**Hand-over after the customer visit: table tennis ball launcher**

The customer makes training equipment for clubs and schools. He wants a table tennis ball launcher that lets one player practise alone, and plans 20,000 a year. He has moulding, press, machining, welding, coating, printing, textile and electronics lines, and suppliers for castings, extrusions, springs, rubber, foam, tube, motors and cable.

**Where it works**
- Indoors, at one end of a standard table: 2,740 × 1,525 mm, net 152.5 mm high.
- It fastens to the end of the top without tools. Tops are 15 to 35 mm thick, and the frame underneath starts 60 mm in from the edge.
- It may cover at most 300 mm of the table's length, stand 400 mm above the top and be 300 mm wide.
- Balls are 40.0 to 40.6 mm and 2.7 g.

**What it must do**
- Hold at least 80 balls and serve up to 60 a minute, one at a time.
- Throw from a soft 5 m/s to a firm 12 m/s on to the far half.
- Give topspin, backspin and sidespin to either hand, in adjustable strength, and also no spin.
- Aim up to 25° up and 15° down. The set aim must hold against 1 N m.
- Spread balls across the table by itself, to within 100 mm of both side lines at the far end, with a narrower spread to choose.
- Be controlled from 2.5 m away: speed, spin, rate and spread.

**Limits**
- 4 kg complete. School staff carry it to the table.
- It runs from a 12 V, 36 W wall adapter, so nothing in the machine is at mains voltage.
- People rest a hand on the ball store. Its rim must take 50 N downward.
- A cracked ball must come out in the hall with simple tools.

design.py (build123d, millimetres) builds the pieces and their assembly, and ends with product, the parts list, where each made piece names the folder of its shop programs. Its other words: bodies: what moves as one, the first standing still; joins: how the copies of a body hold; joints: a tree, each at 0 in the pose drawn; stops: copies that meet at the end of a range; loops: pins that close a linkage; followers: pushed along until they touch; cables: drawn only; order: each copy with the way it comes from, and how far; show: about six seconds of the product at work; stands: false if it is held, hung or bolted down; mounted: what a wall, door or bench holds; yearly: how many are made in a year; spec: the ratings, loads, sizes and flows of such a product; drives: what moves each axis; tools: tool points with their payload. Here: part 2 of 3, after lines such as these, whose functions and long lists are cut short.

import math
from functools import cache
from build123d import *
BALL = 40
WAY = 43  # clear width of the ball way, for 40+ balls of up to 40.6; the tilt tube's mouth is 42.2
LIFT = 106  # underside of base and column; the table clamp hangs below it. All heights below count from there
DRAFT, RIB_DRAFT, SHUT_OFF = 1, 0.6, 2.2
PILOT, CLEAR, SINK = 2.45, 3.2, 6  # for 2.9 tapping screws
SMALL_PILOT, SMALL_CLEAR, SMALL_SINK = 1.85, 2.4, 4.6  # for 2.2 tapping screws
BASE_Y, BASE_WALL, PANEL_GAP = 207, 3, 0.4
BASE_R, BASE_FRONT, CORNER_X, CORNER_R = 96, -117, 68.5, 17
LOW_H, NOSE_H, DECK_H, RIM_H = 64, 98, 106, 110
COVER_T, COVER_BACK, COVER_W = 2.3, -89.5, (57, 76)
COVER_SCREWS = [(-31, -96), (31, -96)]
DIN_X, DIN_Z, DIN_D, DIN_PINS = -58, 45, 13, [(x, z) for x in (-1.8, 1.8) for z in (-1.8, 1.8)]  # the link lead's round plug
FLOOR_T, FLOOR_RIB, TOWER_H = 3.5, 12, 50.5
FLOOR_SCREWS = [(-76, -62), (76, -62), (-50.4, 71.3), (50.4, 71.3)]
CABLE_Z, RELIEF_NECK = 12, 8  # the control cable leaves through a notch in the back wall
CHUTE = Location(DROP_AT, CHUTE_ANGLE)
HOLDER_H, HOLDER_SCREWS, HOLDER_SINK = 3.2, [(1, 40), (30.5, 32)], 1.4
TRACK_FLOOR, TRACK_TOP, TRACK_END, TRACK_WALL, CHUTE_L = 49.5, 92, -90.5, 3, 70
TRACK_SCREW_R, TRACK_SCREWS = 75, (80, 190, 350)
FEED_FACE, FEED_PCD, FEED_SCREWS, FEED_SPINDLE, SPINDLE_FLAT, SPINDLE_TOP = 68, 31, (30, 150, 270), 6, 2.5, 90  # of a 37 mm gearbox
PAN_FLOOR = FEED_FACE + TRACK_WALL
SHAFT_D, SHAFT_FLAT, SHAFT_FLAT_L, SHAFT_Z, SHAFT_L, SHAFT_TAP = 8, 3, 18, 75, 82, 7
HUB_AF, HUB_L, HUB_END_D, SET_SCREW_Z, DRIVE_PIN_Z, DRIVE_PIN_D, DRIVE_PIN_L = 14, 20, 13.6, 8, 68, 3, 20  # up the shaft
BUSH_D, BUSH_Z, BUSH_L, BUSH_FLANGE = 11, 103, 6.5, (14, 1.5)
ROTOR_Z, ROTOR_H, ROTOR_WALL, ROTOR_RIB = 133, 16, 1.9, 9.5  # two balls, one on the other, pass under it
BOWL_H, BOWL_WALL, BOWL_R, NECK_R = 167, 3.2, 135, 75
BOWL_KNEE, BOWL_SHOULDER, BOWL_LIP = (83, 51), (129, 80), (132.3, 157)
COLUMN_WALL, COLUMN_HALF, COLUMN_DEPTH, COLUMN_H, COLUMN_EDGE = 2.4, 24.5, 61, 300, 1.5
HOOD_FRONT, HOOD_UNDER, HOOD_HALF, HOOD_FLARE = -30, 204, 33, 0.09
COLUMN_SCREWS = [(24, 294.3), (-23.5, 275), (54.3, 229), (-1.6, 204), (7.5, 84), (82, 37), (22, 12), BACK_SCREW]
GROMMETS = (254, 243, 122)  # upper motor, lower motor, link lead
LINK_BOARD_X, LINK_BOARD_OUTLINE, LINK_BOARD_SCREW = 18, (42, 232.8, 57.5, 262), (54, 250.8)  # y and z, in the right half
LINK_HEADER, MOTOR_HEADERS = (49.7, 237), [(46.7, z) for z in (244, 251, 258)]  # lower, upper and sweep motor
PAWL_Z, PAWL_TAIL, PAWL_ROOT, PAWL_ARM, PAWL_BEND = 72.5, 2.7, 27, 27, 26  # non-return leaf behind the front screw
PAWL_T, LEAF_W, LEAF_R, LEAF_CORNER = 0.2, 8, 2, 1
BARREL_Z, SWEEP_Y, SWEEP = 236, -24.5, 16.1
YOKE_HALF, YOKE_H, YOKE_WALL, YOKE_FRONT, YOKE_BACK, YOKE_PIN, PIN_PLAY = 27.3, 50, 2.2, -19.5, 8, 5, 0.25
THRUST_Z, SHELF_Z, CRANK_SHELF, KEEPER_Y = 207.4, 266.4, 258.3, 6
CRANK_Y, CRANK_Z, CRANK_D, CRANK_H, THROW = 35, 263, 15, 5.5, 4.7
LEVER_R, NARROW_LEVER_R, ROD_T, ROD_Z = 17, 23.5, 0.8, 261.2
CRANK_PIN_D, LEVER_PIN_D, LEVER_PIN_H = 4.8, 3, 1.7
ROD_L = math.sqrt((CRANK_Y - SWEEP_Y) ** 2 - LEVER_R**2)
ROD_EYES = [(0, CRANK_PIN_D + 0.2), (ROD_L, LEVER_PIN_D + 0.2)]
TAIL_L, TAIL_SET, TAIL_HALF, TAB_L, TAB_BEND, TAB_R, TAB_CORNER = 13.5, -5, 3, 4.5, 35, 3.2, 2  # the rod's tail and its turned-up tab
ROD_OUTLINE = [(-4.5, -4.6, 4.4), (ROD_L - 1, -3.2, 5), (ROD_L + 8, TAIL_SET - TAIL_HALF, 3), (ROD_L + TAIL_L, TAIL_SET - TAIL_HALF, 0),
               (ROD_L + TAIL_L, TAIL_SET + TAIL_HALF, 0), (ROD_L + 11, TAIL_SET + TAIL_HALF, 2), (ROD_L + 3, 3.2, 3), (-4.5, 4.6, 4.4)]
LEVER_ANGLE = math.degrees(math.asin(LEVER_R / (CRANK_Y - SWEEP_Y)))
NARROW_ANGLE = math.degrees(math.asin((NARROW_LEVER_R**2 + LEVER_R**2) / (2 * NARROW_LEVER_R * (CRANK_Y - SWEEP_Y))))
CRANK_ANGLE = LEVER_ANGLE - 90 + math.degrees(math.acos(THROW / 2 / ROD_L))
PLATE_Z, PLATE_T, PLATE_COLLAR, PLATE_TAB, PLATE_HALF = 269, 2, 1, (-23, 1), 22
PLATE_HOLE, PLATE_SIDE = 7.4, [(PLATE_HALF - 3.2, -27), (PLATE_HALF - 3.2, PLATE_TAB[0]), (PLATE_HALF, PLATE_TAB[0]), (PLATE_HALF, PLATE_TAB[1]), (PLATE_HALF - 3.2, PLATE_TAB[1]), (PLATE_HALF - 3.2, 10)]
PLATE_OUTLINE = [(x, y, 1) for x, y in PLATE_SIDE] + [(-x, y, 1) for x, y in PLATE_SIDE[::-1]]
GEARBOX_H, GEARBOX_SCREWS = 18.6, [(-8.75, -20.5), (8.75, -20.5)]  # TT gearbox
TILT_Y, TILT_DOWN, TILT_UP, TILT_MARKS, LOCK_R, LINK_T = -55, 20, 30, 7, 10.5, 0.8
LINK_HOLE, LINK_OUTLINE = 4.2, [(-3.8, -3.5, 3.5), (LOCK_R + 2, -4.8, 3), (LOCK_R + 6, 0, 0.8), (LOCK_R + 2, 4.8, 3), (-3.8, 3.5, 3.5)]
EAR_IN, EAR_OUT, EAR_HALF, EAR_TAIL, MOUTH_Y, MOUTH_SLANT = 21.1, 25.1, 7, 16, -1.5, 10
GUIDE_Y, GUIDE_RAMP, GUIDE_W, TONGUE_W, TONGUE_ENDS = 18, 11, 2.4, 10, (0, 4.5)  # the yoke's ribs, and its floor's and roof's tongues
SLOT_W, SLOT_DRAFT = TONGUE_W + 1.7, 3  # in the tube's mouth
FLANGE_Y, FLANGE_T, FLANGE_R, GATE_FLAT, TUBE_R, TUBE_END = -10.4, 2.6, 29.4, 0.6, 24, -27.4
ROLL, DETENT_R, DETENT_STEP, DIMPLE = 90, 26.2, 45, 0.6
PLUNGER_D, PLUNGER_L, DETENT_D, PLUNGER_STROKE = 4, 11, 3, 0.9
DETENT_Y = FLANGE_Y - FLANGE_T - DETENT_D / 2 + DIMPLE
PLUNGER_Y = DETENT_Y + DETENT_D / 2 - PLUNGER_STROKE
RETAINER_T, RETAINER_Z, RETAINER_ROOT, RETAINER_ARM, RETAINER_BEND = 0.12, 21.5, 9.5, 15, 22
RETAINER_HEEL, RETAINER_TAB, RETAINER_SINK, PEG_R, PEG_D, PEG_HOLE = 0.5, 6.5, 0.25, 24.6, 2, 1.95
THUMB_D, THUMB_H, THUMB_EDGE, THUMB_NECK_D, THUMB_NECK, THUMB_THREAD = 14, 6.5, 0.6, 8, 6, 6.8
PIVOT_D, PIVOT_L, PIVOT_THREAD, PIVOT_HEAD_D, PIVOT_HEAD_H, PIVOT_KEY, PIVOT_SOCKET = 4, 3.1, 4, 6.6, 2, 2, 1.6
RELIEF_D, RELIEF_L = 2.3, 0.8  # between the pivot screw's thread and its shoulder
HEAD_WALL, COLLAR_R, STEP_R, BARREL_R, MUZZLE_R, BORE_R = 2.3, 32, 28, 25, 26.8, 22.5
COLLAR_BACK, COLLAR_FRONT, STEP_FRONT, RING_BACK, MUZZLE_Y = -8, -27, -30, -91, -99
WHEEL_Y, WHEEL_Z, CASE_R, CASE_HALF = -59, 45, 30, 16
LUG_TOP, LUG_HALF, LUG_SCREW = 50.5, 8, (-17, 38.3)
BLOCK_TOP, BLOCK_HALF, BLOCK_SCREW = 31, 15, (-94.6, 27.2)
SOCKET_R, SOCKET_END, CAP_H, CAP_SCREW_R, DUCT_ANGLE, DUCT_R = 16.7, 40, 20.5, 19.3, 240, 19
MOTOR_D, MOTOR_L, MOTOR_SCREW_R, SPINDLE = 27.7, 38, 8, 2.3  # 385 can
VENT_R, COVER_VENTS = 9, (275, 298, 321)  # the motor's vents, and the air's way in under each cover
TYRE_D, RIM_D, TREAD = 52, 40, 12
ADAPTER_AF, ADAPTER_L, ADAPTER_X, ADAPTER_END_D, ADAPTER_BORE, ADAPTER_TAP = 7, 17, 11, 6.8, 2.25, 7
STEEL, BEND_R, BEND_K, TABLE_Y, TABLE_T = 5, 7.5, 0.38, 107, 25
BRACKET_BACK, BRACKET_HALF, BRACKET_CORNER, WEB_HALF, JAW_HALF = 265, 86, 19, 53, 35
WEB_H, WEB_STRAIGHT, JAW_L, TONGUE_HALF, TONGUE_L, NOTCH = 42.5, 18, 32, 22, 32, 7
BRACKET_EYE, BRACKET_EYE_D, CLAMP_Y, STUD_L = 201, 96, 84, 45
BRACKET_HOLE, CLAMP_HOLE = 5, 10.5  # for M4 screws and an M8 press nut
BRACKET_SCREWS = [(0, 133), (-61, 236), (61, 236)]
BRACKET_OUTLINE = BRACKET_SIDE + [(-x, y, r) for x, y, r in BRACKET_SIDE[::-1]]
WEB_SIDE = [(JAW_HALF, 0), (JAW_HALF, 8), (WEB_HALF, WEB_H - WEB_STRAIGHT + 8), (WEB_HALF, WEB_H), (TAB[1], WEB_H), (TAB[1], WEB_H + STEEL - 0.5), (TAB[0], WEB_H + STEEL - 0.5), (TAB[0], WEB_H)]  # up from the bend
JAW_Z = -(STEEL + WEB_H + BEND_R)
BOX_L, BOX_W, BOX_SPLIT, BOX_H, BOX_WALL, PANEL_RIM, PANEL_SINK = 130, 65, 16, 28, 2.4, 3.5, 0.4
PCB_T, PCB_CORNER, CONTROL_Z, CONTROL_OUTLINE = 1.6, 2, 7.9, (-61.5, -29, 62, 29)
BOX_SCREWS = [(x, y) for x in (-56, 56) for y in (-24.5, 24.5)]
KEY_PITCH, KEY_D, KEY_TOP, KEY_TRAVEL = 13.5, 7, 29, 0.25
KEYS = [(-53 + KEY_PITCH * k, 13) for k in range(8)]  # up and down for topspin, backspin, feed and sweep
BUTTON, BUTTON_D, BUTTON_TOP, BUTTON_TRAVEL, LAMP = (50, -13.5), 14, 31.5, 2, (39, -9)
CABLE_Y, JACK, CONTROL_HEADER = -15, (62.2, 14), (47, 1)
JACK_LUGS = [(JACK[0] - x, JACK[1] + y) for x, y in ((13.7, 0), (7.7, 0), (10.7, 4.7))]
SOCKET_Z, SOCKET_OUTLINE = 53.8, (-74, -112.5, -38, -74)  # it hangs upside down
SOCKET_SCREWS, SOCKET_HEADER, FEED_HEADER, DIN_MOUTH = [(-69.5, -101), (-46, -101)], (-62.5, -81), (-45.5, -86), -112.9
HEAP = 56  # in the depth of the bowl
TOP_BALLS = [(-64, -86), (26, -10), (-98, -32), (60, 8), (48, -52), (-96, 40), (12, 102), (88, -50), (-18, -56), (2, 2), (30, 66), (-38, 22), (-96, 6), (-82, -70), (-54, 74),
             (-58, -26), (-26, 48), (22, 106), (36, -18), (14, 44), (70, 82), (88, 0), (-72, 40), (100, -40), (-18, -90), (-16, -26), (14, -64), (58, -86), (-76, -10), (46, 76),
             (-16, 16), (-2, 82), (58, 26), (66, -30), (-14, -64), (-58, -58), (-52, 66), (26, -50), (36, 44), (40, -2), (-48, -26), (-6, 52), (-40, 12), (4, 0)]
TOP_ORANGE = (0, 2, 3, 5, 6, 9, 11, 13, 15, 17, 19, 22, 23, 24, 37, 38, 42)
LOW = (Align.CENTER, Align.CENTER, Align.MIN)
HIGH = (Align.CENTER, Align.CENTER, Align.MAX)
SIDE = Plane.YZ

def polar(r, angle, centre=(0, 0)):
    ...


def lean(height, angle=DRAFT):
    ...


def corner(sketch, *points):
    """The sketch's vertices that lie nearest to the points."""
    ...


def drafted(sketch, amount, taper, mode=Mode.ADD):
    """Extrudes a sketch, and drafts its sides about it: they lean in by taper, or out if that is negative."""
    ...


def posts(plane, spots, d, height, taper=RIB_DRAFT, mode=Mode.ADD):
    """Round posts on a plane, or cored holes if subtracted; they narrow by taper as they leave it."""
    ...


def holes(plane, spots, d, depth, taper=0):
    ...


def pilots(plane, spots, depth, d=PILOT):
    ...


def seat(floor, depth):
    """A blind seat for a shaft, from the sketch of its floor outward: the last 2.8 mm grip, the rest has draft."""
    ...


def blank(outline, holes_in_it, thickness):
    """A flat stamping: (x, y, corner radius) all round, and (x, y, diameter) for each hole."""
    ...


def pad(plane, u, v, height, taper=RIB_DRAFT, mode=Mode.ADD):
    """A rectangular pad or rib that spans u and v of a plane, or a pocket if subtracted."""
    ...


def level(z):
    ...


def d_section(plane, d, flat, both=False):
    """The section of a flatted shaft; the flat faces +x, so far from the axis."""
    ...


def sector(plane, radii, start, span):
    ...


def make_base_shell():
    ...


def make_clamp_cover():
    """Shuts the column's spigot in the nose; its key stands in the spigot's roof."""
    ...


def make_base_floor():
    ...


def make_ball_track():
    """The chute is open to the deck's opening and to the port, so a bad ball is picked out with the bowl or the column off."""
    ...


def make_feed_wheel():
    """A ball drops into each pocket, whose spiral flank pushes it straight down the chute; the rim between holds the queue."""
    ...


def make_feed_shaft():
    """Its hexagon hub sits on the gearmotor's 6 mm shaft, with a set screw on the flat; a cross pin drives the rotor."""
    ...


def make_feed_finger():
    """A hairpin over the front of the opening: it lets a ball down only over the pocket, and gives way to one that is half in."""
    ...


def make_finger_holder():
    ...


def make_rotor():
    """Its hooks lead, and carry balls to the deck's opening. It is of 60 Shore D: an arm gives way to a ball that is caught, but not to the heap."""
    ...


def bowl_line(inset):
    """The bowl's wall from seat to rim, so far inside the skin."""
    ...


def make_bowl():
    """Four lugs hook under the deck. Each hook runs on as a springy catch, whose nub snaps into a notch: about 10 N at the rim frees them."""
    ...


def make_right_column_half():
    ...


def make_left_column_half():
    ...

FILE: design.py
def leaf(thickness, root, arm, bend, tab=0):
    """A strip that lies along +x on z = 0, and rises by bend from x = 0; a tab turns down at its other end."""
    with BuildPart() as p:
        with BuildSketch(Plane.XZ):
            with BuildLine():
                knee = CenterArc((0, LEAF_R + thickness), LEAF_R + thickness / 2, -90, bend)
                Line((-root, thickness / 2), knee @ 0)
                Line(knee @ 1, polar(arm, bend, tuple(knee @ 1)))
                if tab:
                    heel = CenterArc((-root, -RETAINER_HEEL), RETAINER_HEEL + thickness / 2, 90, 90 + RIB_DRAFT)
                    Line(heel @ 1, heel @ 1 + (heel % 1) * tab)
            trace(line_width=thickness)
        extrude(amount=LEAF_W / 2, both=True)
        ends = p.faces().filter_by(lambda face: abs(face.area - thickness * LEAF_W) < 0.001 and face.geom_type == GeomType.PLANE)
        fillet(ends.edges().filter_by(lambda edge: edge.length < 1), LEAF_CORNER)
    return p.part


def make_pawl():
    """Keeps the queue from running back when the column is taken off."""
    with BuildPart() as p:
        add(leaf(PAWL_T, PAWL_ROOT + PAWL_TAIL, PAWL_ARM, PAWL_BEND))
        holes(Plane.XY, [(-PAWL_ROOT, 0)], CLEAR, PAWL_T)
    return p.part


# ---------------------------------------------------------------- sweep


def make_motor_plate():
    with BuildPart() as p:
        add(blank(PLATE_OUTLINE, [(0, 0, PLATE_HOLE)], PLATE_T))
        posts(Plane.XY, GEARBOX_SCREWS, 3 + PLATE_T, -PLATE_COLLAR, 0)
        holes(level(-PLATE_COLLAR), GEARBOX_SCREWS, 3, PLATE_COLLAR + PLATE_T)
    return p.part


def make_crank():
    with BuildPart() as p:
        posts(Plane.XY, [(0, 0)], CRANK_D, CRANK_H)
        pad(Plane.XY, (-4, 4), (CRANK_D / 2 - GATE_FLAT, CRANK_D), CRANK_H, -DRAFT, Mode.SUBTRACT)  # sinks the gate's scar
        posts(Plane.XY, [(THROW, 0)], CRANK_PIN_D, ROD_Z - CRANK_Z - 0.1, 0)
        extrude(d_section(Plane.XY, 5.32, 1.81, both=True), amount=CRANK_H, mode=Mode.SUBTRACT)  # 5.4 shaft with two flats
        holes(level(CRANK_H), [(THROW, 0)], SMALL_PILOT - 0.1, -8)
    return p.part


def make_sweep_rod():
    """The adjusting rod. Its tab stands out of the window: lifted with 4 N while the head is straight, it springs off one of the yoke's two pins and goes on the other."""
    with BuildPart() as p:
        add(blank(ROD_OUTLINE, [(x, 0, d) for x, d in ROD_EYES], ROD_T))
        with BuildSketch(Plane.XZ.offset(-TAIL_SET)):
            with BuildLine():
                knee = CenterArc((ROD_L + TAIL_L, TAB_R + ROD_T), TAB_R + ROD_T / 2, -90, TAB_BEND)
                Line(knee @ 1, polar(TAB_L, TAB_BEND, tuple(knee @ 1)))
            trace(line_width=ROD_T)
        extrude(amount=TAIL_HALF, both=True)
        fillet(p.edges().filter_by(lambda edge: edge.length < 1).sort_by(Axis.X)[-2:], TAB_CORNER)
    return p.part


GUIDES = Plane.XZ.offset(SWEEP_Y - TILT_Y - GUIDE_Y)


def yoke_room(length):
    """The inside of the yoke, which two slides form: from the ribs' ends to the front, or to the back."""
    with BuildPart() as p:
        pad(GUIDES, (-EAR_OUT - 0.16, EAR_OUT + 0.16), (YOKE_WALL - YOKE_H / 2, YOKE_H / 2 - YOKE_WALL), length, -RIB_DRAFT)
    return p.part


def yoke_guides():
    """Four ramps centre the ball between the tube's ears, and two tongues bridge the gap that tilting opens."""
    with BuildPart() as p:
        with BuildSketch(GUIDES) as s:
            Rectangle(2 * YOKE_HALF - 2, GUIDE_W)
            Rectangle(TONGUE_W, YOKE_H - 0.8)
        drafted(s.sketch, TILT_Y + GUIDE_Y - SWEEP_Y - YOKE_BACK, RIB_DRAFT)
        half = (-WAY / 2, WAY / 2)
        pad(GUIDES, half, half, -30, -GUIDE_RAMP, Mode.SUBTRACT)
        for side, end in zip((-1, 1), TONGUE_ENDS):
            pad(GUIDES, (-TONGUE_W / 2, TONGUE_W / 2), (side * WAY / 2, side * (YOKE_H / 2 - 0.4)), GUIDE_Y - end)
    return p.part


def make_yoke():
    """About the sweep axis, at the barrel's height."""
    pivot, top = (TILT_Y - SWEEP_Y, 0), YOKE_H / 2
    with BuildPart() as p:
        with BuildSketch(SIDE) as s:
            tip = (pivot[0] - 5.4, 0)
            Polygon((YOKE_BACK, -top), (YOKE_BACK, top), (YOKE_FRONT, top), tip, (YOKE_FRONT, -top), align=None)
            fillet(corner(s, tip), 4.6)
        extrude(amount=YOKE_HALF, both=True)
        pad(level(top), (-24.5, 24.5), (0, YOKE_BACK + 3), -YOKE_WALL - 1, 0)
        add([yoke_room(50), yoke_room(-50)], mode=Mode.SUBTRACT)
        add(yoke_guides())
        posts(level(top), [(0, 1.2)], 8, SHELF_Z - 0.4 - BARREL_Z - top)
        posts(level(top), [(0, 0)], YOKE_PIN, SHELF_Z + 2.6 - BARREL_Z - top)
        posts(level(-top), [(0, 0)], 8, THRUST_Z - BARREL_Z + top)
        posts(level(-top), [(0, 0)], YOKE_PIN, HOOD_UNDER + 0.2 - BARREL_Z + top)
        posts(level(top), [polar(LEVER_R, LEVER_ANGLE), polar(NARROW_LEVER_R, NARROW_ANGLE)], LEVER_PIN_D, LEVER_PIN_H, 0)  # the rod is set on one of these: 16 or 11.5 degrees each way
        chamfer(p.edges().filter_by_position(Axis.Z, top + LEVER_PIN_H - 0.01, top + LEVER_PIN_H + 0.01).filter_by(GeomType.CIRCLE), 0.3)
        chamfer([f.outer_wire().edge() for f in (p.faces().sort_by(Axis.Z)[0], p.faces().sort_by(Axis.Z)[-1])], 0.4)
        holes(level(SHELF_Z + 2.6 - BARREL_Z), [(0, 0)], 2.1, -6, RIB_DRAFT)
        holes(level(HOOD_UNDER + 0.2 - BARREL_Z), [(0, 0)], 2.1, 6, RIB_DRAFT)
        holes(SIDE.offset(-YOKE_HALF), [pivot], PIVOT_D + 0.2, 2 * YOKE_HALF)
        with BuildSketch(SIDE.offset(YOKE_HALF)):  # the thumb screw's slot, whose ends stop the tilt
            with BuildLine(mode=Mode.PRIVATE):
                swing = CenterArc(pivot, LOCK_R, -TILT_UP + 0.8, TILT_UP + TILT_DOWN - 1.6)
            SlotArc(swing, 4.3)
        extrude(amount=-3, mode=Mode.SUBTRACT)
        with BuildSketch(SIDE.offset(YOKE_HALF)):  # seven tilt settings, read at the link's tail and held by friction
            with Locations(pivot):
                with PolarLocations(LOCK_R + 7.5, TILT_MARKS, -TILT_UP, TILT_UP + TILT_DOWN, endpoint=True):
                    Rectangle(3, 0.8)
        extrude(amount=-0.3, mode=Mode.SUBTRACT)
    return p.part


# ---------------------------------------------------------------- tilt and roll


def mouth_reliefs():
    """Slots in the tube's mouth for the yoke's tongues, and the slant that keeps its upper lip out of the way when it tilts up."""
    mouth, slot = Plane.XZ.offset(-MOUTH_Y), (-SLOT_W / 2, SLOT_W / 2)
    with BuildPart() as p:
        pad(mouth, slot, (-TUBE_R - 1, 2 - EAR_IN), MOUTH_Y - FLANGE_Y - 0.8, SLOT_DRAFT)
        pad(mouth, slot, (EAR_IN - 2, FLANGE_R + 1), MOUTH_Y - FLANGE_Y + RETAINER_SINK, SLOT_DRAFT)
        with BuildSketch(SIDE):
            Polygon((MOUTH_Y, EAR_HALF), (MOUTH_Y, FLANGE_R), (MOUTH_Y - lean(FLANGE_R - EAR_HALF, MOUTH_SLANT), FLANGE_R), align=None)
        extrude(amount=TUBE_R, both=True)
    return p.part


def make_tilt_tube():
    """About the tilt axis; the head rolls on its flange and its front end."""
    face, front = Plane.XZ.offset(-FLANGE_Y), Plane.XZ.offset(FLANGE_T - FLANGE_Y)
    length, back = FLANGE_Y - FLANGE_T - TUBE_END, Plane.XZ.offset(-EAR_TAIL)
    with BuildPart() as p:
        posts(face, [(0, 0)], 2 * FLANGE_R, FLANGE_T)
        chamfer(p.edges().sort_by(Axis.Y)[0], 0.8)  # presses the detent's ball back as the tube goes in
        posts(face, [(0, 0)], 2 * TUBE_R - 0.6, FLANGE_Y - MOUTH_Y)
        posts(front, [(0, 0)], 2 * TUBE_R + 0.2, length)
        pad(face, (-8, 8), (-FLANGE_R - 1, GATE_FLAT - FLANGE_R), FLANGE_T, -RIB_DRAFT, Mode.SUBTRACT)  # sinks the gate's scar
        pad(front, (1 - FLANGE_R, 1 - TUBE_R), (-2, 2), 3.6)  # roll stop
        chamfer(p.edges().group_by(Axis.Y)[0].sort_by(SortBy.LENGTH)[-1], 0.4)
        with BuildPart(mode=Mode.PRIVATE) as ear:
            with BuildSketch(SIDE.offset(EAR_IN)) as s:
                tail = [(EAR_TAIL, -EAR_HALF + 1), (EAR_TAIL, EAR_HALF - 1)]
                Polygon((FLANGE_Y, -EAR_HALF), *tail, (FLANGE_Y, EAR_HALF), align=None)
                fillet(corner(s, *tail), 2)
            extrude(amount=EAR_OUT - EAR_IN)
            pad(back, (0, EAR_IN + 0.2), (-9, 9), EAR_TAIL - MOUTH_Y, RIB_DRAFT, Mode.SUBTRACT)
            pad(back, (0, EAR_IN + 1.8), (-12, 12), 2.8, 32, Mode.SUBTRACT)  # leads the ball in
            mirror(about=SIDE)
        add(ear.part)
        holes(Plane.XZ.offset(-MOUTH_Y), [(0, 0)], 2 * EAR_IN, MOUTH_Y - TUBE_END, -RIB_DRAFT)
        holes(SIDE.offset(-EAR_OUT), [(0, 0)], 4, 2 * EAR_OUT)  # for M3 heat-set inserts
        holes(SIDE, [(LOCK_R, 0)], 5, EAR_OUT)  # and for an M4
        pad(face, (-LEAF_W / 2 - 0.25, LEAF_W / 2 + 0.25), (0, RETAINER_Z), FLANGE_Y - TUBE_END, -RIB_DRAFT, Mode.SUBTRACT)  # the retainer's seat
        add(mouth_reliefs(), mode=Mode.SUBTRACT)
        fillet(p.edges().filter_by(Axis.X).sort_by_distance((0, FLANGE_Y - RETAINER_SINK, RETAINER_Z))[0], RETAINER_HEEL)
        posts(face.offset(RETAINER_SINK), [(0, PEG_R)], PEG_D, -1, 0)
        with Locations(Plane.XZ.offset(-DETENT_Y)):
            with PolarLocations(DETENT_R, 2 * ROLL // DETENT_STEP + 1, -ROLL, 2 * ROLL, endpoint=True):
                Sphere(DETENT_D / 2 + 0.02, mode=Mode.SUBTRACT)
    return p.part


def make_retainer():
    """Keeps the next ball off the wheels with 0.3 N. Its tab hooks behind the tube's flange, on a peg, and the head's collar shuts it in."""
    with BuildPart() as p:
        add(leaf(RETAINER_T, RETAINER_ROOT, RETAINER_ARM, RETAINER_BEND, RETAINER_TAB))
        tab = Plane((-RETAINER_ROOT, 0, -RETAINER_HEEL), x_dir=(0, 1, 0), z_dir=(-1, 0, -lean(1, RIB_DRAFT)))
        holes(tab, [(0, PEG_R - RETAINER_Z - RETAINER_HEEL)], PEG_HOLE, 1)
    return p.part


def make_lock_link():
    return blank(LINK_OUTLINE, [(x, 0, LINK_HOLE) for x in (0, LOCK_R)], LINK_T)


def make_thumb_screw():
    with BuildPart() as p:
        posts(level(THUMB_NECK), [(0, 0)], THUMB_D, THUMB_H, 0)  # knurled
        chamfer(p.edges().filter_by(GeomType.CIRCLE), THUMB_EDGE)
        Cylinder(THUMB_NECK_D / 2, THUMB_NECK, align=LOW)
        Cylinder(2, THUMB_THREAD, align=HIGH)
        chamfer(p.edges().sort_by(Axis.Z)[0], 0.5)
    return p.part


def make_pivot_screw():
    """A shoulder screw: it is tight on the tube's insert and turns in the yoke."""
    with BuildPart() as p:
        Cylinder(PIVOT_HEAD_D / 2, PIVOT_HEAD_H, align=LOW)
        fillet(p.edges().sort_by(Axis.Z)[-1], 0.8)
        Cylinder(PIVOT_D / 2, PIVOT_L, align=HIGH)
        Cylinder(RELIEF_D / 2, PIVOT_L + RELIEF_L, align=HIGH)
        posts(level(-PIVOT_L - RELIEF_L), [(0, 0)], 3, RELIEF_L - PIVOT_THREAD, 0)
        chamfer(p.edges().sort_by(Axis.Z)[0], 0.3)
        with BuildSketch(level(PIVOT_HEAD_H)):
            RegularPolygon(PIVOT_KEY / 2, 6, major_radius=False)
        extrude(amount=-PIVOT_SOCKET, mode=Mode.SUBTRACT)
    return p.part


# ---------------------------------------------------------------- head


def barrel(steps):
    """Half a body of revolution about the roll axis, from (radius, y) points."""
    with BuildPart() as p:
        with BuildSketch():
            Polygon((0, steps[0][1]), *steps, (0, steps[-1][1]), align=None)
        revolve(axis=Axis.Y)
        split(bisect_by=SIDE)
    return p.part


def wheel_case(inset):
    with BuildPart() as p:
        with BuildSketch(SIDE) as s:
            with Locations((WHEEL_Y, 0)):
                SlotCenterToCenter(2 * WHEEL_Z, 2 * (CASE_R - inset), rotation=90)
        drafted(s.sketch, CASE_HALF - inset, DRAFT)
        fillet(p.edges().group_by(Axis.X)[-1], 3.5 - inset)
    return p.part


def collar_lugs(inset, root):
    """The two lugs whose screws close the collar, from root outward."""
    with BuildPart() as p:
        with BuildSketch(SIDE) as s:
            back, front, top = COLLAR_BACK - 0.6 - inset, STEP_FRONT - 2 + 2 * inset, LUG_TOP - inset
            Polygon((front, root), (back, root), (back, top), (front, top), align=None)
            fillet(corner(s, (back, top)), 14 - inset)
            mirror(about=Plane.XZ)
        drafted(s.sketch, LUG_HALF - inset, DRAFT)
    return p.part


def head_bore():
    """Each step leans a little, for draft."""
    front = COLLAR_FRONT + HEAD_WALL
    return barrel([(FLANGE_R - 2.7, 20), (FLANGE_R - 2.7, FLANGE_Y + 0.2), (FLANGE_R + 0.2, FLANGE_Y), (FLANGE_R + 0.2, front + 0.3), (TUBE_R + 0.2, front), (TUBE_R + 0.2, TUBE_END - 0.2), (BORE_R, TUBE_END - 0.3), (BORE_R, MUZZLE_Y - 40)])


def head_pockets(inset):
    """Cores out the muzzle's block, and the lugs' roots."""
    with BuildPart() as p:
        pad(SIDE, (RING_BACK - 2.7 + inset, WHEEL_Y), (inset - BLOCK_TOP, BLOCK_TOP - inset), BLOCK_HALF - inset, DRAFT)
        pad(SIDE, (WHEEL_Y, COLLAR_FRONT + 0.3 - inset), (inset - LUG_SCREW[1], LUG_SCREW[1] - inset), LUG_HALF - inset, DRAFT)
    return p.part


def head_half(up):
    """The right half, about the tilt axis, with its motor above (1) or below (-1)."""
    motor, other = (WHEEL_Y, up * WHEEL_Z), Mode.SUBTRACT
    cap_screws = [(WHEEL_Y + s * CAP_SCREW_R, up * WHEEL_Z) for s in (-1, 1)]
    with BuildPart() as p:
        add(barrel([(FLANGE_R - 3.5, COLLAR_BACK + 0.1), (COLLAR_R, COLLAR_BACK - 0.3), (COLLAR_R, COLLAR_FRONT + 0.3), (STEP_R, COLLAR_FRONT), (STEP_R, STEP_FRONT + 0.2), (BARREL_R, STEP_FRONT), (BARREL_R, RING_BACK), (MUZZLE_R, RING_BACK - 0.3), (MUZZLE_R, MUZZLE_Y + 0.8), (MUZZLE_R - 0.5, MUZZLE_Y + 0.25), (BORE_R - 0.5, MUZZLE_Y)]))
        add(wheel_case(0))
        add(collar_lugs(0, TUBE_R))
        pad(SIDE, (MUZZLE_Y + 0.4, WHEEL_Y - CASE_R + 1), (-BLOCK_TOP, BLOCK_TOP), BLOCK_HALF, DRAFT)
        posts(SIDE.offset(SOCKET_END), [motor], 2 * SOCKET_R, CASE_HALF - SOCKET_END - 0.5, -DRAFT)
        with BuildSketch(SIDE.offset(SOCKET_END)) as s:
            with Locations(motor):
                SlotCenterToCenter(2 * CAP_SCREW_R, 5.2)
        drafted(s.sketch, CASE_HALF - SOCKET_END - 0.5, -RIB_DRAFT)
        holes(SIDE.offset(CASE_HALF), [motor], MOTOR_D + 0.5, SOCKET_END - CASE_HALF, -DRAFT)
        add(head_bore(), mode=other)
        add(wheel_case(HEAD_WALL), mode=other)
        add(collar_lugs(HEAD_WALL, COLLAR_R), mode=other)
        add(head_pockets(HEAD_WALL), mode=other)
        holes(SIDE.offset(CASE_HALF), [motor], 10.1, -HEAD_WALL)  # the 385 motor's front boss and screws
        holes(SIDE.offset(CASE_HALF), [(WHEEL_Y + s * MOTOR_SCREW_R, up * WHEEL_Z) for s in (-1, 1)], 2.7, -HEAD_WALL)
        with BuildSketch(SIDE.offset(CASE_HALF)) as s:  # the wheel draws air through the motor
            with Locations(*[(WHEEL_Y, up * WHEEL_Z + z) for z in (-VENT_R, VENT_R)]):
                SlotOverall(8, 3.4)
        extrude(s.sketch, amount=-HEAD_WALL, mode=other)
        pilots(SIDE.offset(SOCKET_END), cap_screws, -10, SMALL_PILOT)
        holes(SIDE.offset(SOCKET_END - 10), cap_screws, 2.2, CASE_HALF - SOCKET_END + 10 - HEAD_WALL, -RIB_DRAFT)
    return p.part


LUG_SCREWS = [(LUG_SCREW[0], s * LUG_SCREW[1]) for s in (1, -1)]
BLOCK_SCREWS = [(BLOCK_SCREW[0], s * BLOCK_SCREW[1]) for s in (1, -1)]


def make_right_head_half():
    with BuildPart() as inner:
        for s in (1, -1):
            pad(SIDE.offset(2.05), (FLANGE_Y - FLANGE_T - 3, FLANGE_Y - FLANGE_T - 0.8), (s * (TUBE_R + 0.7), s * COLLAR_R), 20, -RIB_DRAFT)  # roll stops
        pad(SIDE.offset(TUBE_R + 0.4), (COLLAR_FRONT + 1, PLUNGER_Y - 0.1), (-3.7, 3.7), 8, -RIB_DRAFT)  # the plunger lies in this channel, and the tube shuts it in
        with BuildSketch(Plane.XZ.offset(-PLUNGER_Y)):
            with Locations((DETENT_R - 2, 0)):
                SlotCenterToCenter(4, PLUNGER_D)
        extrude(amount=PLUNGER_L, mode=Mode.SUBTRACT)
        add(barrel([(COLLAR_R - 1, 0), (COLLAR_R - 1, COLLAR_FRONT)]), mode=Mode.INTERSECT)
    with BuildPart() as p:
        add(head_half(1))
        add(inner.part)
        posts(SIDE, LUG_SCREWS, 8.2, LUG_HALF - 1, -RIB_DRAFT)
        holes(SIDE, LUG_SCREWS, 5.8, 1.2)
        holes(SIDE.offset(LUG_HALF), LUG_SCREWS, SINK - 0.2, -2.2)
        holes(SIDE, LUG_SCREWS, CLEAR, LUG_HALF)
        holes(SIDE.offset(BLOCK_HALF - 3), BLOCK_SCREWS, SMALL_SINK, 3, -RIB_DRAFT)
        holes(SIDE, BLOCK_SCREWS, SMALL_CLEAR, BLOCK_HALF, -RIB_DRAFT)
    return p.part


def make_left_head_half():
    with BuildPart() as p:
        add(head_half(-1))
        posts(SIDE.offset(-1.1), LUG_SCREWS, 5.6, LUG_HALF, -RIB_DRAFT)
        pilots(SIDE.offset(-1.1), LUG_SCREWS, LUG_HALF + 1.1)
        holes(SIDE.offset(BLOCK_HALF - 7), BLOCK_SCREWS, SMALL_SINK - 0.2, 7, -RIB_DRAFT)
        pilots(SIDE, BLOCK_SCREWS, BLOCK_HALF - 7, SMALL_PILOT)
        mirror(about=SIDE, mode=Mode.REPLACE)
    return p.part


def cover_body(inset):
    with BuildPart() as p:
        Cone(SOCKET_R - inset, SOCKET_R - inset - lean(CAP_H - inset), CAP_H - inset, align=LOW)
        if not inset:
            fillet(p.edges().sort_by(Axis.Z)[-1], 1)
        with BuildSketch() as s:  # the cable's duct
            with Locations(Location(polar(DUCT_R - 5, DUCT_ANGLE), DUCT_ANGLE)):
                SlotCenterToCenter(10, 8.4 - 1.5 * inset)
        drafted(s.sketch, CAP_H - 1.2 - 0.7 * inset, RIB_DRAFT)
    return p.part


def cover_vents():
    with BuildPart() as p:
        with BuildSketch() as s:
            for a in COVER_VENTS:
                with Locations(Location(polar(SOCKET_R - 1, a), a)):
                    Rectangle(5, 4)
        drafted(s.sketch, 4, 3)
    return p.part


def make_motor_cover():
    screws = [(-CAP_SCREW_R, 0), (CAP_SCREW_R, 0)]
    with BuildPart() as p:
        add(cover_body(0))
        with BuildSketch() as s:
            SlotCenterToCenter(2 * CAP_SCREW_R, 5.2)
        drafted(s.sketch, 4, DRAFT)
        add([cover_body(2), cover_vents()], mode=Mode.SUBTRACT)
        holes(Plane.XY, screws, SMALL_CLEAR, 4)
    return p.part


def make_wheel_hub():
    """Its hexagon socket opens toward the motor, at +z."""
    with BuildPart() as p:
        with BuildSketch(Plane.XZ):
            r, h, slope = RIM_D / 2, TREAD / 2, lean(TREAD / 2)
            Polygon((0, -h - 2), (5.8, -h - 2), (6, -1.1), (r - 2.3, -1.1), (r - 2.3 + slope, -h), (r - slope, -h), (r, -1), (r + 1, -0.9), (r + 1, 0.9), (r, 1), (r - slope, h), (r - 2.3 + slope, h), (r - 2.3, 1.1), (6, 1.1), (5.9, h - 2), (0, h - 2), align=None)
        revolve()
        with BuildSketch(level(-h), mode=Mode.PRIVATE) as s:
            RegularPolygon(ADAPTER_AF / 2 + 0.03, 6, major_radius=False)
        seat(s.sketch, TREAD - 2)
        holes(level(-h), [(0, 0)], 3.2, -2)
    return p.part


def make_tyre():
    """Of 40 Shore A: it takes most of the 2 mm squeeze, at 11 N, and spares the spindle."""
    with BuildPart() as p:
        Cylinder(TYRE_D / 2, TREAD)
        fillet(p.edges().filter_by(GeomType.CIRCLE), 1)
        Hole(RIM_D / 2 - 1)
        add(make_wheel_hub(), mode=Mode.SUBTRACT)
    return p.part


def make_shaft_adapter():
    """Pressed on the spindle at z = 0, tapped M3 at the far end."""
    with BuildPart() as p:
        with BuildSketch():
            RegularPolygon(ADAPTER_AF / 2, 6, major_radius=False)
        extrude(amount=ADAPTER_L)
        with BuildSketch(Plane.XZ):
            r = ADAPTER_END_D / 2
            Polygon((0, 0), (r, 0), (r + 1, 1), (r + 1, ADAPTER_L - 1), (r, ADAPTER_L), (0, ADAPTER_L), align=None)
        revolve(mode=Mode.INTERSECT)
        holes(Plane.XY, [(0, 0)], ADAPTER_BORE, ADAPTER_L)
        holes(level(ADAPTER_L), [(0, 0)], 2.5, -ADAPTER_TAP - 1)
        holes(level(ADAPTER_L), [(0, 0)], 3, -ADAPTER_TAP)
    return p.part


# ---------------------------------------------------------------- table bracket


def make_bracket_plate():
    """Carries the base; its tongue lies on the table."""
    return blank(BRACKET_OUTLINE, [(0, BRACKET_EYE, BRACKET_EYE_D), *[(x, y, BRACKET_HOLE) for x, y in BRACKET_SCREWS]], STEEL)


def make_clamp_jaw():
    """Two tabs set its web in the plate's notches, where it is welded; the jaw reaches under the table."""
    with BuildPart() as p:
        with BuildSketch(level(JAW_Z)) as jaw:
            with Locations((0, TABLE_Y - BEND_R - JAW_L / 2)):
                Rectangle(2 * JAW_HALF, JAW_L)
            fillet(jaw.vertices().group_by(Axis.Y)[0], 3)
            with Locations((0, CLAMP_Y)):
                Circle(CLAMP_HOLE / 2, mode=Mode.SUBTRACT)
        extrude(amount=-STEEL)
        with BuildSketch(Plane.XZ.offset(-TABLE_Y)):
            with Locations((0, JAW_Z + BEND_R)):
                Polygon(*WEB_SIDE, *[(-x, h) for x, h in WEB_SIDE[::-1]], align=None)
        extrude(amount=-STEEL)
        extrude(sector(SIDE.shift_origin((0, TABLE_Y - BEND_R, JAW_Z + BEND_R)), (BEND_R, BEND_R + STEEL), -90, 90), amount=JAW_HALF, both=True)
    return p.part


# ---------------------------------------------------------------- control box


def box_body(inset, height):
    """A half of the case, from the parting up or down."""
    with BuildPart() as p:
        with BuildSketch() as s:
            RectangleRounded(BOX_L - 2 * inset, BOX_W - 2 * inset, 5 - inset)
        drafted(s.sketch, height - math.copysign(inset, height), DRAFT)
        fillet(p.edges().group_by(Axis.Z)[-1 if height > 0 else 0], max(2 - inset, 0.5))
    return p.part


def box_ports():
    """The cable's strain relief and the 5.5 x 2.1 power plug, side by side at one end."""
    with BuildPart() as p:
        posts(SIDE.offset(BOX_L / 2 - 4), [(CABLE_Y, 0)], RELIEF_NECK, 8, 0)
        posts(SIDE.offset(BOX_L / 2 - 4), [(JACK[1], 0)], 7, 8, 0)
    return p.part


def make_box_bottom():
    board = CONTROL_Z - BOX_SPLIT
    with BuildPart() as p:
        add(box_body(0, -BOX_SPLIT))
        add(box_body(BOX_WALL, -BOX_SPLIT), mode=Mode.SUBTRACT)
        posts(level(board), BOX_SCREWS, 8.8, 1 - CONTROL_Z, -RIB_DRAFT)
        posts(level(board), [(x, y) for x in (-19, 21) for y in (-25, 20)], 3, 1 - CONTROL_Z, -RIB_DRAFT)
        holes(level(board - 2.4), BOX_SCREWS, SINK, -CONTROL_Z, -RIB_DRAFT)
        holes(level(board), BOX_SCREWS, CLEAR, -2.4)
        add(box_ports(), mode=Mode.SUBTRACT)
    return p.part


def make_box_top():
    height, board = BOX_H - BOX_SPLIT, CONTROL_Z + PCB_T - BOX_SPLIT
    with BuildPart() as p:
        add(box_body(0, height))
        add(box_body(BOX_WALL, height), mode=Mode.SUBTRACT)
        posts(level(board), BOX_SCREWS, 5.8, height - board - 1, -RIB_DRAFT)
        pilots(level(board), BOX_SCREWS, height - board - BOX_WALL)
        with BuildSketch(level(height)):  # for the printed panel
            RectangleRounded(BOX_L - 2 * PANEL_RIM, BOX_W - 2 * PANEL_RIM, 2)
        extrude(amount=-PANEL_SINK, mode=Mode.SUBTRACT)
        holes(level(height), KEYS, KEY_D + 0.8, -BOX_WALL)
        holes(level(height), [BUTTON], BUTTON_D + 0.8, -BOX_WALL)
        holes(level(height), [LAMP], 3.3, -BOX_WALL)
        add(box_ports(), mode=Mode.SUBTRACT)
    return p.part


def bare_board(outline, screws, lugs=(), lug_d=0, clear=CLEAR):
    with BuildPart() as p:
        pad(Plane.XY, outline[::2], outline[1::2], PCB_T, 0)
        fillet(p.edges().filter_by(Axis.Z), PCB_CORNER)
        holes(Plane.XY, screws, clear, PCB_T)
        if lugs:
            holes(Plane.XY, lugs, lug_d, PCB_T)
    return p.part


def make_control_board():
    return bare_board(CONTROL_OUTLINE, BOX_SCREWS, JACK_LUGS, 1.8)


def upright(y, z):
    """A place in the column, on the board that stands there with its parts toward the left half."""
    return (z - LINK_BOARD_OUTLINE[1], y - LINK_BOARD_OUTLINE[0])


COLUMN_BOARD_OUTLINE = (0, 0, *upright(*LINK_BOARD_OUTLINE[2:]))


def make_column_board():
    return bare_board(COLUMN_BOARD_OUTLINE, [upright(*LINK_BOARD_SCREW)], clear=2.7)

def flipped(x, y):
    """A place in the base, on the socket board that hangs there upside down."""
    return (DIN_X - x, y - DIN_MOUTH)


SOCKET_BOARD_OUTLINE = (*flipped(SOCKET_OUTLINE[2], SOCKET_OUTLINE[1]), *flipped(SOCKET_OUTLINE[0], SOCKET_OUTLINE[3]))


def make_socket_board():
    return bare_board(SOCKET_BOARD_OUTLINE, [flipped(*s) for s in SOCKET_SCREWS], [(x, y) for x in (-5, 5) for y in (5, 13)], 1.5)  # the link socket's lugs


# ---------------------------------------------------------------- bought parts


def pan_screw(d, length, head_d, head_h, point):
    with BuildPart() as p:
        with BuildSketch(Plane.XZ) as s:
            tip = (0.1 * d, 0.8 * d) if point else (0.38 * d, 0.12 * d)
            Polygon((0, -length), (tip[0], -length), (d / 2, tip[1] - length), (d / 2, 0), (head_d / 2, 0), (head_d / 2, head_h), (0, head_h), align=None)
            fillet(corner(s, (head_d / 2, head_h)), head_h / 2)
        revolve()
        with Locations((0, 0, head_h)):
            for turn in (0, 90):
                Box(head_d / 2, d / 5, head_h / 2, rotation=(0, 0, turn), align=HIGH, mode=Mode.SUBTRACT)
    return p.part


def make_tapping_screw(d, length):
    return pan_screw(d, length, *{2.2: (4.2, 1.83), 2.9: (5.5, 2.41)}[d], True)


def make_machine_screw(d, length):
    return pan_screw(d, length, *{2.5: (5, 2.1), 3: (5.6, 2.4), 4: (8, 3.1)}[d], False)


def make_cover_screw():
    with BuildPart() as p:
        Cone(1.5, 3.36, 1.86, align=HIGH)
        Cylinder(1.5, 8, align=HIGH)
        with BuildSketch():
            RegularPolygon(1, 6, major_radius=False)
        extrude(amount=-1.3, mode=Mode.SUBTRACT)
    return p.part


def make_nut(d, flats, height):
    with BuildPart() as p:
        with BuildSketch():
            RegularPolygon(flats / 2, 6, major_radius=False)
            Circle(d / 2, mode=Mode.SUBTRACT)
        extrude(amount=height)
    return p.part


def make_sleeve(bore, *steps):
    """Washers, inserts and grommets: (diameter, from z, to z) for each step."""
    with BuildPart() as p:
        for d, start, end in steps:
            posts(level(start), [(0, 0)], d, end - start, 0)
        if bore:
            Cylinder(bore / 2, 200, mode=Mode.SUBTRACT)
    return p.part


def make_cable_tie(d):
    """Drawn tight round a cable of that diameter, with its head toward -x."""
    with BuildPart() as p:
        Cylinder(d / 2 + 0.8, 1.8, align=LOW)
        pad(Plane.XY, (-d / 2 - 2.4, -d / 2 + 0.5), (-1.5, 1.5), 3, 0)
        holes(Plane.XY, [(0, 0)], d, 3)
    return p.part


def make_ball(d):
    with BuildPart() as p:
        Sphere(d / 2)
    return p.part


def make_launch_motor():
    """RS-385: front face on z = 0."""
    with BuildPart() as p:
        Cylinder(MOTOR_D / 2, MOTOR_L, align=HIGH)
        fillet(p.edges().sort_by(Axis.Z)[-1], 1)
        posts(level(2.2), [(0, 0)], 10, -MOTOR_L - 4.4, 0)
        holes(level(2.2), [(0, 0)], SPINDLE + 0.04, -MOTOR_L - 4.4)
        holes(Plane.XY, [(-MOTOR_SCREW_R, 0), (MOTOR_SCREW_R, 0)], 2.5, -4)
        with PolarLocations(VENT_R, 2, 90):
            Box(2.4, 5.5, 1.5, align=HIGH, mode=Mode.SUBTRACT)  # vents
        with Locations((0, 0, -MOTOR_L)):
            with PolarLocations(VENT_R, 4, 45):
                Box(2.4, 5.5, 1.5, align=LOW, mode=Mode.SUBTRACT)
            with PolarLocations(9, 2):
                Box(2.8, 0.5, 3.2, align=HIGH)  # tags
    return p.part


def make_feed_motor():
    """37 mm spur gearbox with a central shaft, on a 520 can: face on z = 0."""
    with BuildPart() as p:
        Cylinder(18.5, 26.5, align=HIGH)
        Cylinder(16.5, 49, align=HIGH)
        posts(level(6), [(0, 0)], 12, -57.5, 0)
        holes(level(6), [(0, 0)], 6.06, -16)
        holes(Plane.XY, [polar(FEED_PCD / 2, a) for a in range(30, 360, 60)], 3, -6)
        with Locations((0, 12, -49), (0, -12, -49)):
            Box(2.8, 0.5, 4, align=HIGH)  # tags
    return p.part


def make_feed_motor_shaft():
    with BuildPart() as p:
        posts(level(-9.9), [(0, 0)], FEED_SPINDLE, 17.4, 0)
        extrude(d_section(level(7.5), FEED_SPINDLE, SPINDLE_FLAT), amount=SPINDLE_TOP - FEED_FACE - 7.5)
    return p.part


def make_sweep_motor():
    """TT gearmotor, shaft down: its face on z = 0, the 130 can toward -y."""
    with BuildPart() as p:
        pad(Plane.XY, (-11.2, 11.2), (-25.8, 11.2), GEARBOX_H, 0)
        fillet(p.edges().filter_by(Axis.Z).group_by(Axis.Y)[-1], 4)
        with BuildSketch(Plane.XZ.offset(25.8)):
            with Locations((0, GEARBOX_H / 2)):
                Circle(10)
                Rectangle(20, 15.4, mode=Mode.INTERSECT)
        extrude(amount=27)
        with Locations((-10, -49, GEARBOX_H / 2), (10, -49, GEARBOX_H / 2)):
            Box(5, 2, 0.4)  # tags
        posts(Plane.XY, [(0, 0)], 7.2, -1.4, 0)
        holes(level(-1.4), [(0, 0)], 5.46, 12)
        holes(Plane.XY, GEARBOX_SCREWS, 3.1, GEARBOX_H)
    return p.part


def make_sweep_motor_shaft():
    with BuildPart() as p:
        posts(level(10.5), [(0, 0)], 5.4, -13, 0)
        extrude(d_section(level(-2.5), 5.4, 1.85, both=True), amount=-CRANK_H)
    return p.part


def make_star_knob():
    with BuildPart() as p:
        with BuildSketch(level(-STUD_L - 4)) as s:
            Circle(23)
            with PolarLocations(28, 4, 45):
                Circle(15, mode=Mode.SUBTRACT)
            fillet(s.vertices(), 2)
        extrude(amount=-10)
        posts(level(-STUD_L), [(0, 0)], 17, -14, 0)
        posts(level(-4), [(0, 0)], 8, 3 - STUD_L, 0)
        Cylinder(2.5, 4, align=HIGH)
    return p.part


def make_thrust_pad():
    with BuildPart() as p:
        with Locations((0, 0, -3)):
            Cone(6, 12, 3, align=LOW)
        Cylinder(12, 2, align=LOW)
        Cylinder(2.5, 3, align=HIGH, mode=Mode.SUBTRACT)
    return p.part


def make_header(ways):
    """JST XH, upright; its pins stand along x at 2.5 mm pitch."""
    with BuildPart() as p:
        Box(2.5 * ways + 2.4, 5.75, 7, align=LOW)
        with Locations((0, 0, 2)):
            Box(2.5 * ways + 0.8, 4.1, 5, align=LOW, mode=Mode.SUBTRACT)
            with Locations((0, 2.4, 1)):
                Box(1.5, 1, 4, align=LOW, mode=Mode.SUBTRACT)  # keyway
    return p.part


def make_plug(ways):
    with BuildPart() as p:
        with Locations((0, 0, 2)):
            Box(2.5 * ways + 0.8, 4.16, 7.8, align=LOW)
            with Locations((0, 2.3, 1.2)):
                Box(1.3, 0.8, 6.6, align=LOW)  # key
    return p.part


def make_link_socket():
    """Four-pin power DIN on z = 0; its mouth is at y = 0. The groove round its core is too narrow for any USB plug."""
    axis = SOCKET_Z - PCB_T - DIN_Z
    with BuildPart() as p:
        pad(Plane.XZ, (-7, 7), (0, 14.2), -17, 0)
        holes(Plane.XZ, [(0, axis)], 9.5, -8)
        posts(Plane.XZ, [(0, axis)], 7.6, -9, 0)
        holes(Plane.XZ, [(x, axis + z) for x, z in DIN_PINS], 1.5, -8)
    return p.part


def ribbed_tail(plane, spot, d, length):
    """A moulded cable guard: four rings on a tapering core."""
    with BuildPart() as p:
        posts(plane, [spot], 0.75 * d, length, 3)
        for k in range(4):
            posts(plane.offset(k * length / 4), [spot], d * (1 - 0.08 * k), length / 7, 0)
    return p.part


def make_link_plug():
    with BuildPart() as p:
        posts(Plane.XZ, [(0, 0)], DIN_D, 22, 0)
        fillet(p.edges().sort_by(Axis.Y)[0], 1.5)
        posts(Plane.XZ, [(0, 0)], 9.5, -7.5, 0)
        holes(Plane.XZ, [(0, 0)], 7.7, -7.5)
        posts(Plane.XZ, DIN_PINS, 1.4, -7, 0)
        add(ribbed_tail(Plane.XZ.offset(22), (0, 0), 7.8, 9))
    return p.part


def make_relief():
    """Moulded on the control cable; its neck lies in a wall whose outside is at z = 0."""
    with BuildPart() as p:
        add(make_sleeve(0, (RELIEF_NECK, -BASE_WALL - 0.3, 0), (11, -BASE_WALL - 1.7, -BASE_WALL - 0.3), (13, 0, 5), (7, 5, 20)))
        for k in range(4):
            posts(level(6.5 + 3.5 * k), [(0, 0)], 11.5 - k, 2, 0)
        Cylinder(2.5, 50, mode=Mode.SUBTRACT)
    return p.part


def make_set_screw():
    """M4 x 6, its top on z = 0."""
    with BuildPart() as p:
        Cylinder(2, 6, align=HIGH)
        chamfer(p.edges().sort_by(Axis.Z)[0], 0.45)
        with BuildSketch():
            RegularPolygon(1, 6, major_radius=False)
        extrude(amount=-2.3, mode=Mode.SUBTRACT)
    return p.part


def make_plunger():
    """The smooth body of a spring plunger, its mouth on z = 0."""
    with BuildPart() as p:
        Cylinder(PLUNGER_D / 2, PLUNGER_L, align=HIGH)
        Hole(DETENT_D / 2 + 0.03, PLUNGER_L - 1)
    return p.part


def make_switch(side, height, stem):
    """The square body of a key or of the power button, on z = 0."""
    with BuildPart() as p:
        Box(side, side, height, align=LOW)
        holes(level(height), [(0, 0)], stem + 0.06, 0.5 - height)
    return p.part


def make_push(stem, start, d, top):
    """Its stem and round cap."""
    with BuildPart() as p:
        posts(level(top - CONTROL_Z - PCB_T), [(0, 0)], d, -7.5, 0)
        fillet(p.edges().sort_by(Axis.Z)[-1], d / 8)
        posts(level(start), [(0, 0)], stem, top - CONTROL_Z - PCB_T - start - 2, 0)
    return p.part


def make_lamp():
    """A 3 mm LED on a spacer, flange on z = 0."""
    with BuildPart() as p:
        Cylinder(1.5, 5.1, align=LOW)
        fillet(p.edges().sort_by(Axis.Z)[-1], 1.4)
        posts(level(1), [(0, 0)], 3.8, CONTROL_Z + PCB_T - LAMP_Z - 1, 0)
    return p.part


def make_power_jack():
    """5.5 x 2.1 barrel jack on z = 0; its mouth is at x = 0."""
    with BuildPart() as p:
        pad(Plane.XY, (0, 14.4), (-4.5, 4.5), 11, 0)
        holes(SIDE, [(0, BOX_SPLIT - CONTROL_Z - PCB_T)], 5.5, 9)
    return p.part


def make_wall_adapter():
    """Wall adapter, lying on its back with its two blades up."""
    with BuildPart() as p:
        Box(48, 82, 32, align=LOW)
        fillet(p.edges(), 4)
        with Locations((-6.35, -24, 32), (6.35, -24, 32)):
            Box(1.5, 6.3, 16, align=LOW)
        with Locations((0, 8, 32)):
            with GridLocations(48, 5, 2, 8):
                Box(8, 2, 2.4, mode=Mode.SUBTRACT)  # finger grips
                Box(2.4, 2, 24, mode=Mode.SUBTRACT)
        add(ribbed_tail(Plane.XZ.offset(-41), (0, 14), 11, -20))
    return p.part


def heap():
    """Where the balls lie in the bowl, about the feed axis. The first ones drop into the lowest hollow that is left, the top ones at their spots."""
    apart = BALL + 0.1
    line = Wire(bowl_line(BOWL_WALL + apart / 2).edges())
    wall = sorted((p.X, p.Y + DECK_H) for p in line.positions([k / 400 for k in range(400)]) if p.Y < BOWL_LIP[1])
    spiral = [polar(wall[-1][0] * math.sqrt(k / 6000), 137.508 * k) for k in range(6000)]
    spots = spiral + TOP_BALLS
    radii = [math.hypot(*spot) for spot in spots]
    rotor = [ROTOR_Z + ROTOR_H + apart / 2 + (13 if r < 28 else 0) for r in radii]
    heights = [max(z, next(wall_z for wall_r, wall_z in wall if wall_r >= r)) for r, z in zip(radii, rotor)]
    balls = []
    for n in range(HEAP + len(TOP_BALLS)):
        k = min(range(len(spiral)), key=heights.__getitem__) if n < HEAP else len(spiral) + n - HEAP
        balls.append((*spots[k], heights[k]))
        gaps = [math.dist(spot, spots[k]) for spot in spots]
        heights = [max(z, balls[-1][2] + math.sqrt(apart**2 - gap**2)) if gap < apart else z for z, gap in zip(heights, gaps)]
    return balls


LAMP_Z = BOX_H - BOX_WALL - 1.2

# ---------------------------------------------------------------- assembly

RIGHT, LEFT, FRONT, BACK, DOWN = Rot(0, 90, 0), Rot(0, -90, 0), Rot(90, 0, 0), Rot(-90, 0, 0), Rot(180, 0, 0)
COLUMN = Pos(0, 0, LIFT)
BASE = Pos(0, BASE_Y, LIFT)
FEED = BASE * Rot(0, 0, 264)  # the set screw faces down the chute, where a key reaches it
YOKE = Pos(0, SWEEP_Y, LIFT + BARREL_Z)
HEAD = Pos(0, TILT_Y, LIFT + BARREL_Z)
GEARBOX = Pos(0, CRANK_Y, LIFT + PLATE_Z + PLATE_T)
CRANK = Pos(0, CRANK_Y, LIFT + CRANK_Z) * Rot(0, 0, CRANK_ANGLE)
CRANK_PIN, LEVER_PIN = polar(THROW, CRANK_ANGLE, (0, CRANK_Y)), polar(LEVER_R, LEVER_ANGLE, (0, SWEEP_Y))
ROD = Pos(*CRANK_PIN, LIFT + ROD_Z) * Rot(0, 0, math.degrees(math.atan2(LEVER_PIN[1] - CRANK_PIN[1], LEVER_PIN[0] - CRANK_PIN[0])))
SIDES = [HEAD * Pos(0, WHEEL_Y, WHEEL_Z) * SIDE.location, HEAD * Pos(0, WHEEL_Y, -WHEEL_Z) * Rot(0, 0, 180) * SIDE.location]  # +z runs out along each motor
CHEEKS = [HEAD * SIDE.location, HEAD * Rot(0, 0, 180) * SIDE.location]
SOCKET_BOARD = BASE * Pos(DIN_X, DIN_MOUTH, SOCKET_Z) * Rot(0, 180, 0)
SOCKET_PARTS = SOCKET_BOARD * Pos(0, 0, PCB_T)
BASE_HEADER = SOCKET_PARTS * Pos(*flipped(*SOCKET_HEADER))
MOTOR_HEADER = SOCKET_PARTS * Pos(*flipped(*FEED_HEADER)) * Rot(0, 0, 90)
CABLE_EXIT = BASE * Pos(0, BASE_R - lean(CABLE_Z) + 0.1, CABLE_Z) * BACK
ON_DECK = BASE * CHUTE * Pos(0, 0, DECK_H)
CLAMP = Pos(0, CLAMP_Y, LIFT - STEEL - TABLE_T - 2)
BOX = Pos(185, 85, 0) * Rot(0, 0, 90)
BOX_PARTS = BOX * Pos(0, 0, CONTROL_Z + PCB_T)
BOX_HEADER = BOX_PARTS * Pos(*CONTROL_HEADER)
BOX_EXIT = BOX * Pos(BOX_L / 2, CABLE_Y, BOX_SPLIT) * RIGHT
KEY_AT, BUTTON_AT = [BOX_PARTS * Pos(*spot) for spot in KEYS], BOX_PARTS * Pos(*BUTTON)
POWER_PLUG = BOX * Pos(*JACK, BOX_SPLIT) * RIGHT
MAINS = Pos(110, 50, 0)
COLUMN_BOARD = COLUMN * Plane((LINK_BOARD_X, *LINK_BOARD_OUTLINE[:2]), x_dir=(0, 0, 1), z_dir=(-1, 0, 0)).location
LINK_SOCKET, *MOTOR_SOCKETS = [COLUMN_BOARD * Pos(*upright(*spot), PCB_T) * Rot(0, 0, 90) for spot in (LINK_HEADER, *MOTOR_HEADERS)]
GROMMET_AT = [COLUMN * Pos(0, COLUMN_DEPTH, z) * BACK for z in GROMMETS]
HEAPED = [BASE * Pos(*spot) for spot in heap()]
ORANGE = [place for k, place in enumerate(HEAPED) if (k % 3 if k < HEAP else k - HEAP in TOP_ORANGE)]
WHITE = [place for place in HEAPED if place not in ORANGE]

if __name__ == "__main__":
    long_screw, short_screw, small_screw = make_tapping_screw(2.9, 13), make_tapping_screw(2.9, 9.5), make_tapping_screw(2.2, 9.5)
    m3_screw, motor_screw, gearbox_screw, bracket_screw = make_machine_screw(3, 6), make_machine_screw(2.5, 5), make_machine_screw(3, 25), make_machine_screw(4, 12)
    m3_insert, m4_insert = make_sleeve(3, (4, -6, 0)), make_sleeve(4, (5, -8, 0))
    tie, grommet = make_cable_tie(3.5), make_sleeve(4, (6, -2.5, 0), (8.5, 0, 1), (8.5, -3.5, -2.5))
    pivot_screw, motor, spindle, cover = make_pivot_screw(), make_launch_motor(), make_sleeve(0, (SPINDLE, -MOTOR_L - 2, 14)), make_motor_cover()
    adapter, hub, tyre = make_shaft_adapter(), make_wheel_hub(), make_tyre()
    key_switch, key, relief = make_switch(6, 3.6, 3.5), make_push(3.5, 1, KEY_D, KEY_TOP), make_relief()
    ball = make_ball(BALL)
    assembly = Compound(children=[
        BASE * make_base_shell(),  # Base shell-1
        BASE * make_base_floor(),  # Base floor-1
        *[BASE * Pos(x, y, TOWER_H - 2.5) * DOWN * long_screw for x, y in FLOOR_SCREWS],  # Floor screw
        *[place * relief for place in (CABLE_EXIT, BOX_EXIT)],  # Strain relief
        BASE * Pos(0, 0, NOSE_H - COVER_T) * make_clamp_cover(),  # Clamp cover-1
        *[BASE * Pos(x, y, NOSE_H - COVER_T) * m3_insert for x, y in COVER_SCREWS],  # Cover insert
        *[BASE * Pos(x, y, NOSE_H) * make_cover_screw() for x, y in COVER_SCREWS],  # Cover screw
        BASE * Pos(0, 0, BUSH_Z) * make_sleeve(SHAFT_D + 0.06, (BUSH_D, 0, BUSH_L), (BUSH_FLANGE[0], -BUSH_FLANGE[1], 0)),  # Deck bush-1
        ON_DECK * make_feed_finger(),  # Feed finger-1
        ON_DECK * make_finger_holder(),  # Finger holder-1
        *[ON_DECK * Pos(*spot, HOLDER_H - HOLDER_SINK) * small_screw for spot in HOLDER_SCREWS],  # Holder screw
        BASE * make_ball_track(),  # Ball track-1
        *[BASE * Pos(*polar(TRACK_SCREW_R, a), TRACK_TOP - 2.5) * DOWN * long_screw for a in TRACK_SCREWS],  # Track screw
        BASE * Pos(0, 0, FEED_FACE) * make_feed_motor(),  # Feed gearmotor-1
        FEED * Pos(0, 0, FEED_FACE) * make_feed_motor_shaft(),  # Feed gearmotor shaft-1
        *[BASE * Pos(*polar(FEED_PCD / 2, a), PAN_FLOOR) * make_machine_screw(3, 8) for a in FEED_SCREWS],  # Feed motor screw
        FEED * make_feed_wheel(),  # Feed wheel-1
        FEED * Pos(0, 0, SHAFT_Z) * Rot(0, 0, -90) * make_feed_shaft(),  # Feed shaft-1
        FEED * Pos(SPINDLE_FLAT + 6, 0, SHAFT_Z + SET_SCREW_Z) * RIGHT * make_set_screw(),  # Hub set screw-1
        FEED * Pos(-DRIVE_PIN_L / 2, 0, SHAFT_Z + DRIVE_PIN_Z) * RIGHT * make_sleeve(0, (DRIVE_PIN_D, 0, DRIVE_PIN_L)),  # Drive pin-1
        FEED * Pos(0, 0, ROTOR_Z) * make_rotor(),  # Rotor-1
        FEED * Pos(0, 0, SHAFT_Z + SHAFT_L + 2) * make_machine_screw(3, 8),  # Rotor screw-1
        BASE * Pos(0, 0, DECK_H) * make_bowl(),  # Bowl-1
        SOCKET_BOARD * make_socket_board(),  # Socket board-1
        *[SOCKET_PARTS * Pos(*flipped(x, y)) * short_screw for x, y in SOCKET_SCREWS],  # Board screw
        SOCKET_PARTS * make_link_socket(),  # Link socket-1
        BASE * Pos(DIN_X, DIN_MOUTH, DIN_Z) * make_link_plug(),  # Link plug-1
        *[place * make_header(6) for place in (BASE_HEADER, BOX_HEADER)],  # Six-way header
        *[place * make_plug(6) for place in (BASE_HEADER, BOX_HEADER)],  # Six-way plug
        *[place * make_header(2) for place in (MOTOR_HEADER, *MOTOR_SOCKETS)],  # Two-way header
        *[place * make_plug(2) for place in (MOTOR_HEADER, *MOTOR_SOCKETS)],  # Two-way plug
        COLUMN * Pos(0, 0, -STEEL) * make_bracket_plate(),  # Bracket plate-1
        COLUMN * make_clamp_jaw(),  # Clamp jaw-1
        *[COLUMN * Pos(x, y) * DOWN * m4_insert for x, y in BRACKET_SCREWS],  # Bracket insert
        *[COLUMN * Pos(x, y, -STEEL) * DOWN * bracket_screw for x, y in BRACKET_SCREWS],  # Bracket screw
        COLUMN * Pos(0, CLAMP_Y, JAW_Z) * make_sleeve(8, (12.7, 0, 5.5), (CLAMP_HOLE + 0.1, -2.2, 0)),  # Clamp nut-1
        CLAMP * make_star_knob(),  # Star knob-1
        CLAMP * make_thrust_pad(),  # Thrust pad-1
        COLUMN * make_right_column_half(),  # Right column half-1
        COLUMN * make_left_column_half(),  # Left column half-1
        *[COLUMN * Pos(-4, y, z) * LEFT * long_screw for y, z in COLUMN_SCREWS],  # Column screw
